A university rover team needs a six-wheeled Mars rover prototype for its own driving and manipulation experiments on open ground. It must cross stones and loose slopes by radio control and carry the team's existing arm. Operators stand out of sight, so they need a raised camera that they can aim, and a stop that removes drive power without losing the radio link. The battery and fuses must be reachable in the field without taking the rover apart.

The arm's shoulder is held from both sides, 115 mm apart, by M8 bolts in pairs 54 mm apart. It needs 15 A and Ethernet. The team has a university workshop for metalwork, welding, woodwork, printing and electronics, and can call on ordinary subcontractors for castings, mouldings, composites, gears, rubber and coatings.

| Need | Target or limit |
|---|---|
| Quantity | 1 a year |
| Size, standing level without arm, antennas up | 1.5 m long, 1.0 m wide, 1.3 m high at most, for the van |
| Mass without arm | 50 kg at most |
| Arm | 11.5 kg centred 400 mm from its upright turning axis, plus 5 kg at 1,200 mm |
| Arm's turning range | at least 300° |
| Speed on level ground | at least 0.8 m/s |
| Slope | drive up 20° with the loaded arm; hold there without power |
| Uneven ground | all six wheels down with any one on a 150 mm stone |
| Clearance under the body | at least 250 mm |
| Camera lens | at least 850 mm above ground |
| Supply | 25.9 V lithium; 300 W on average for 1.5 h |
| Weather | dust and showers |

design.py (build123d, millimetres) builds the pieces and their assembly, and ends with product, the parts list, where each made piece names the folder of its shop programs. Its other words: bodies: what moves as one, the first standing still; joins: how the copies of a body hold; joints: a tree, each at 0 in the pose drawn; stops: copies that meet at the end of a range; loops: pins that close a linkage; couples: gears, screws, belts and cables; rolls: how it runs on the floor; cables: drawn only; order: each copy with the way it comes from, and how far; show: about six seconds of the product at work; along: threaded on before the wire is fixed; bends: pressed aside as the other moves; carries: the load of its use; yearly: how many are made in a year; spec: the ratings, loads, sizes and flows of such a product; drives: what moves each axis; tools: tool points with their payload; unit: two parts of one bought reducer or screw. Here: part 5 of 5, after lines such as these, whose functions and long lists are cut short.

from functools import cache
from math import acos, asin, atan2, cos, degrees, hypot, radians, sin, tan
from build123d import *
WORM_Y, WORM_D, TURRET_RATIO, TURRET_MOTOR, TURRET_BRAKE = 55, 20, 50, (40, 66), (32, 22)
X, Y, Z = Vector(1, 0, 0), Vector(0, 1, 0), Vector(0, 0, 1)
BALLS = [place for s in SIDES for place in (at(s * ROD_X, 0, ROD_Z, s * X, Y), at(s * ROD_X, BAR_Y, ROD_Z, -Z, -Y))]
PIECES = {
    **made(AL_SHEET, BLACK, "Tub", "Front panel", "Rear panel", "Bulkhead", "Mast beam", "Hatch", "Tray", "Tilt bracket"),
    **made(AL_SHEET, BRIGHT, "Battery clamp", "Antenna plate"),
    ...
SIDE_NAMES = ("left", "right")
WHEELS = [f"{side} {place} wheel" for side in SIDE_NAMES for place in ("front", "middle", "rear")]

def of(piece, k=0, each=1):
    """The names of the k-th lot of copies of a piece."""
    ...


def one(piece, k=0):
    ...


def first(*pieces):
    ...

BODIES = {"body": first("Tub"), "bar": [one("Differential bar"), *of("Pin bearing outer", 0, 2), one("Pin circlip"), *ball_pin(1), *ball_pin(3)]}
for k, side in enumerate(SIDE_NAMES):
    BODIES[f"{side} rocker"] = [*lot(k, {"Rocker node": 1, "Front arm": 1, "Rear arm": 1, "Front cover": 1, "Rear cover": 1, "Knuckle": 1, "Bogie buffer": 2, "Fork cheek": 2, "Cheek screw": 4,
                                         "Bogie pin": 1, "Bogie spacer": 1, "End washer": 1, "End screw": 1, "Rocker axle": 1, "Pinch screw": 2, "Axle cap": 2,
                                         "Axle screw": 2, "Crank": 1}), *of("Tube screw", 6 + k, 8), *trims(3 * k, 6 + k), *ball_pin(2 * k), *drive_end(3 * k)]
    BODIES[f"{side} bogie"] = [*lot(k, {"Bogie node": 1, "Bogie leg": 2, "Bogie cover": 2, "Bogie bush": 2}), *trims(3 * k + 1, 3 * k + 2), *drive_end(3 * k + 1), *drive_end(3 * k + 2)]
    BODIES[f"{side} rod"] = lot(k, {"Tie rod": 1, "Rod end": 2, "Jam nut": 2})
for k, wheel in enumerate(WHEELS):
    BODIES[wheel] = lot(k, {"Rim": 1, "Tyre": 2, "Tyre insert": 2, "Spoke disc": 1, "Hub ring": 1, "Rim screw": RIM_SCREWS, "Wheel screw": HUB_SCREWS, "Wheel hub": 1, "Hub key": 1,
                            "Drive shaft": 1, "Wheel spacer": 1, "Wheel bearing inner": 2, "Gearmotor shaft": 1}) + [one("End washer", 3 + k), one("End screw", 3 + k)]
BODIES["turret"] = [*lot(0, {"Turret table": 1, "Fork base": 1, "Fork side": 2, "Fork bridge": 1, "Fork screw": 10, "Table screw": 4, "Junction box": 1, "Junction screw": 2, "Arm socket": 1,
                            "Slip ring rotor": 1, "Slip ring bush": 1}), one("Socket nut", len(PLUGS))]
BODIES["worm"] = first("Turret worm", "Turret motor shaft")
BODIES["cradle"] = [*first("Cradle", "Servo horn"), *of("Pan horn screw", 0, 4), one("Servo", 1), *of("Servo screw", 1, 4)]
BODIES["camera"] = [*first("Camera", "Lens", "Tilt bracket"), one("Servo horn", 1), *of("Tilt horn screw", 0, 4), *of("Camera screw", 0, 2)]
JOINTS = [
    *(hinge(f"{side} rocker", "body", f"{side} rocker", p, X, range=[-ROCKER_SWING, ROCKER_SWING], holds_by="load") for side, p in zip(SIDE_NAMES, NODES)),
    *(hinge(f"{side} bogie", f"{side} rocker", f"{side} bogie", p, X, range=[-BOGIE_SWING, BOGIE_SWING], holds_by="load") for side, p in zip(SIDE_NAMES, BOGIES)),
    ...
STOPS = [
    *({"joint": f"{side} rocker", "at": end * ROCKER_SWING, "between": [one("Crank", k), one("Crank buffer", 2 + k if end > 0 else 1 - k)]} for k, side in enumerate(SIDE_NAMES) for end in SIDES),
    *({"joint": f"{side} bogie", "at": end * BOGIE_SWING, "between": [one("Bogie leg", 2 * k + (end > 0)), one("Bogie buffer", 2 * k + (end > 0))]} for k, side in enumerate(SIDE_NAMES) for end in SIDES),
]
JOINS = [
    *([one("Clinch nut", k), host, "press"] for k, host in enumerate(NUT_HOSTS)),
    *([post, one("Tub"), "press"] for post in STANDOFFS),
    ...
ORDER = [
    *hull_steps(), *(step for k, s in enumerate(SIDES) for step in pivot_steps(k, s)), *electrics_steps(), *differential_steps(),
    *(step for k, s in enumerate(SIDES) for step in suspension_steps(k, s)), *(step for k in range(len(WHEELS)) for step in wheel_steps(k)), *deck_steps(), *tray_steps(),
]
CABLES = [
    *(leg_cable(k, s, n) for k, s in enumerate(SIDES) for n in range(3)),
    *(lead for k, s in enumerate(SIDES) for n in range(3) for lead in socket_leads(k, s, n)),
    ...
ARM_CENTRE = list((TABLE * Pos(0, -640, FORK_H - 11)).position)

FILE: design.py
product = {
    "name": "Six-wheeled rocker-bogie Mars rover prototype",
    "yearly": 1,
    "pieces": PIECES,
    "bodies": BODIES,
    "joins": JOINS,
    "joints": JOINTS,
    "stops": STOPS,
    "loops": [{"between": [f"{side} rod", "bar"], "type": "ball", "at": list(p.position), "axis": list(Z)} for side, p in zip(SIDE_NAMES, BALLS[1::2])],
    "couples": [{"follows": "worm", "drive": "turret", "ratio": TURRET_RATIO, "between": first("Turret worm", "Turret table"), "unit": True}],
    "bends": [[one("Crank wiper", k), one("Crank", k)] for k in range(2)],
    "rolls": {"along": list(-Y), "wheels": [[wheel, *of("Tyre", k, 2)] for k, wheel in enumerate(WHEELS)]},
    "drives": [
        # 80 W at 6,000 rpm is 0.127 N m; through 81:1 at 70% that is 7.2 N m at 74 rpm, or 0.97 m/s. The brake holds 32 N m; 20 degrees of slope ask 4
        *({"joint": wheel, "by": [one("Gearmotor", k), one("Gearmotor shaft", k)], "rated": 7, "peak": 20, "speed": 444, "brake": True} for k, wheel in enumerate(WHEELS)),
        # 30 W at 6,000 rpm through 60:1 at 70% is 2 N m at 100 rpm; then a 50:1 worm at 50%. The arm's rated load asks 35 N m on 20 degrees of slope
        {"joint": "turret", "by": first("Turret motor", "Turret motor shaft"), "rated": 50, "peak": 90, "speed": 12, "brake": True},
        *({"joint": joint, "by": [one("Servo", k), one("Servo horn", k)], "rated": 0.3, "peak": 1, "speed": 60} for k, joint in enumerate(("pan", "tilt"))),
    ],
    "tools": [{"on": one("Fork base"), "at": ARM_CENTRE, "payload_kg": 16.5}],
    "carries": [{"on": of("Fork side", 0, 2), "newtons": 165}],
    "cables": CABLES,
    "order": ORDER,
    "show": [
        {"move": {"roll": 600, "pan": 50, "turret": 20}, "seconds": 1.8},
        {"move": {"roll": 900, "left rocker": -6, "left bogie": 14, "right bogie": -10, "pan": -30, "tilt": -35, "turret": 36}, "seconds": 1.4},
        {"move": {"roll": 1200, "left rocker": 6, "left bogie": -14, "right bogie": 14, "pan": -60, "turret": 17}, "seconds": 1.6},
        {"move": {"roll": 1500, "left rocker": 0, "left bogie": 0, "right bogie": 0, "pan": 0, "tilt": 0, "turret": 0}, "seconds": 1.5},
    ],
    "spec": {"grams": 38500, "size": [871, 1300, 1166], "volts": 25.9, "watts": 300, "run_hours": 1.5, "loads": [
        {"joint": "left front wheel", "newton_metres": 20},
        {"on": one("Mast collar"), "newtons": 150, "way": list(-Y)},
        {"on": one("Fork base"), "newtons": 165, "way": list(-Z), "at": ARM_CENTRE},
        {"on": one("Wheel hub"), "newtons": 310, "way": list(Z)},
    ]},
}
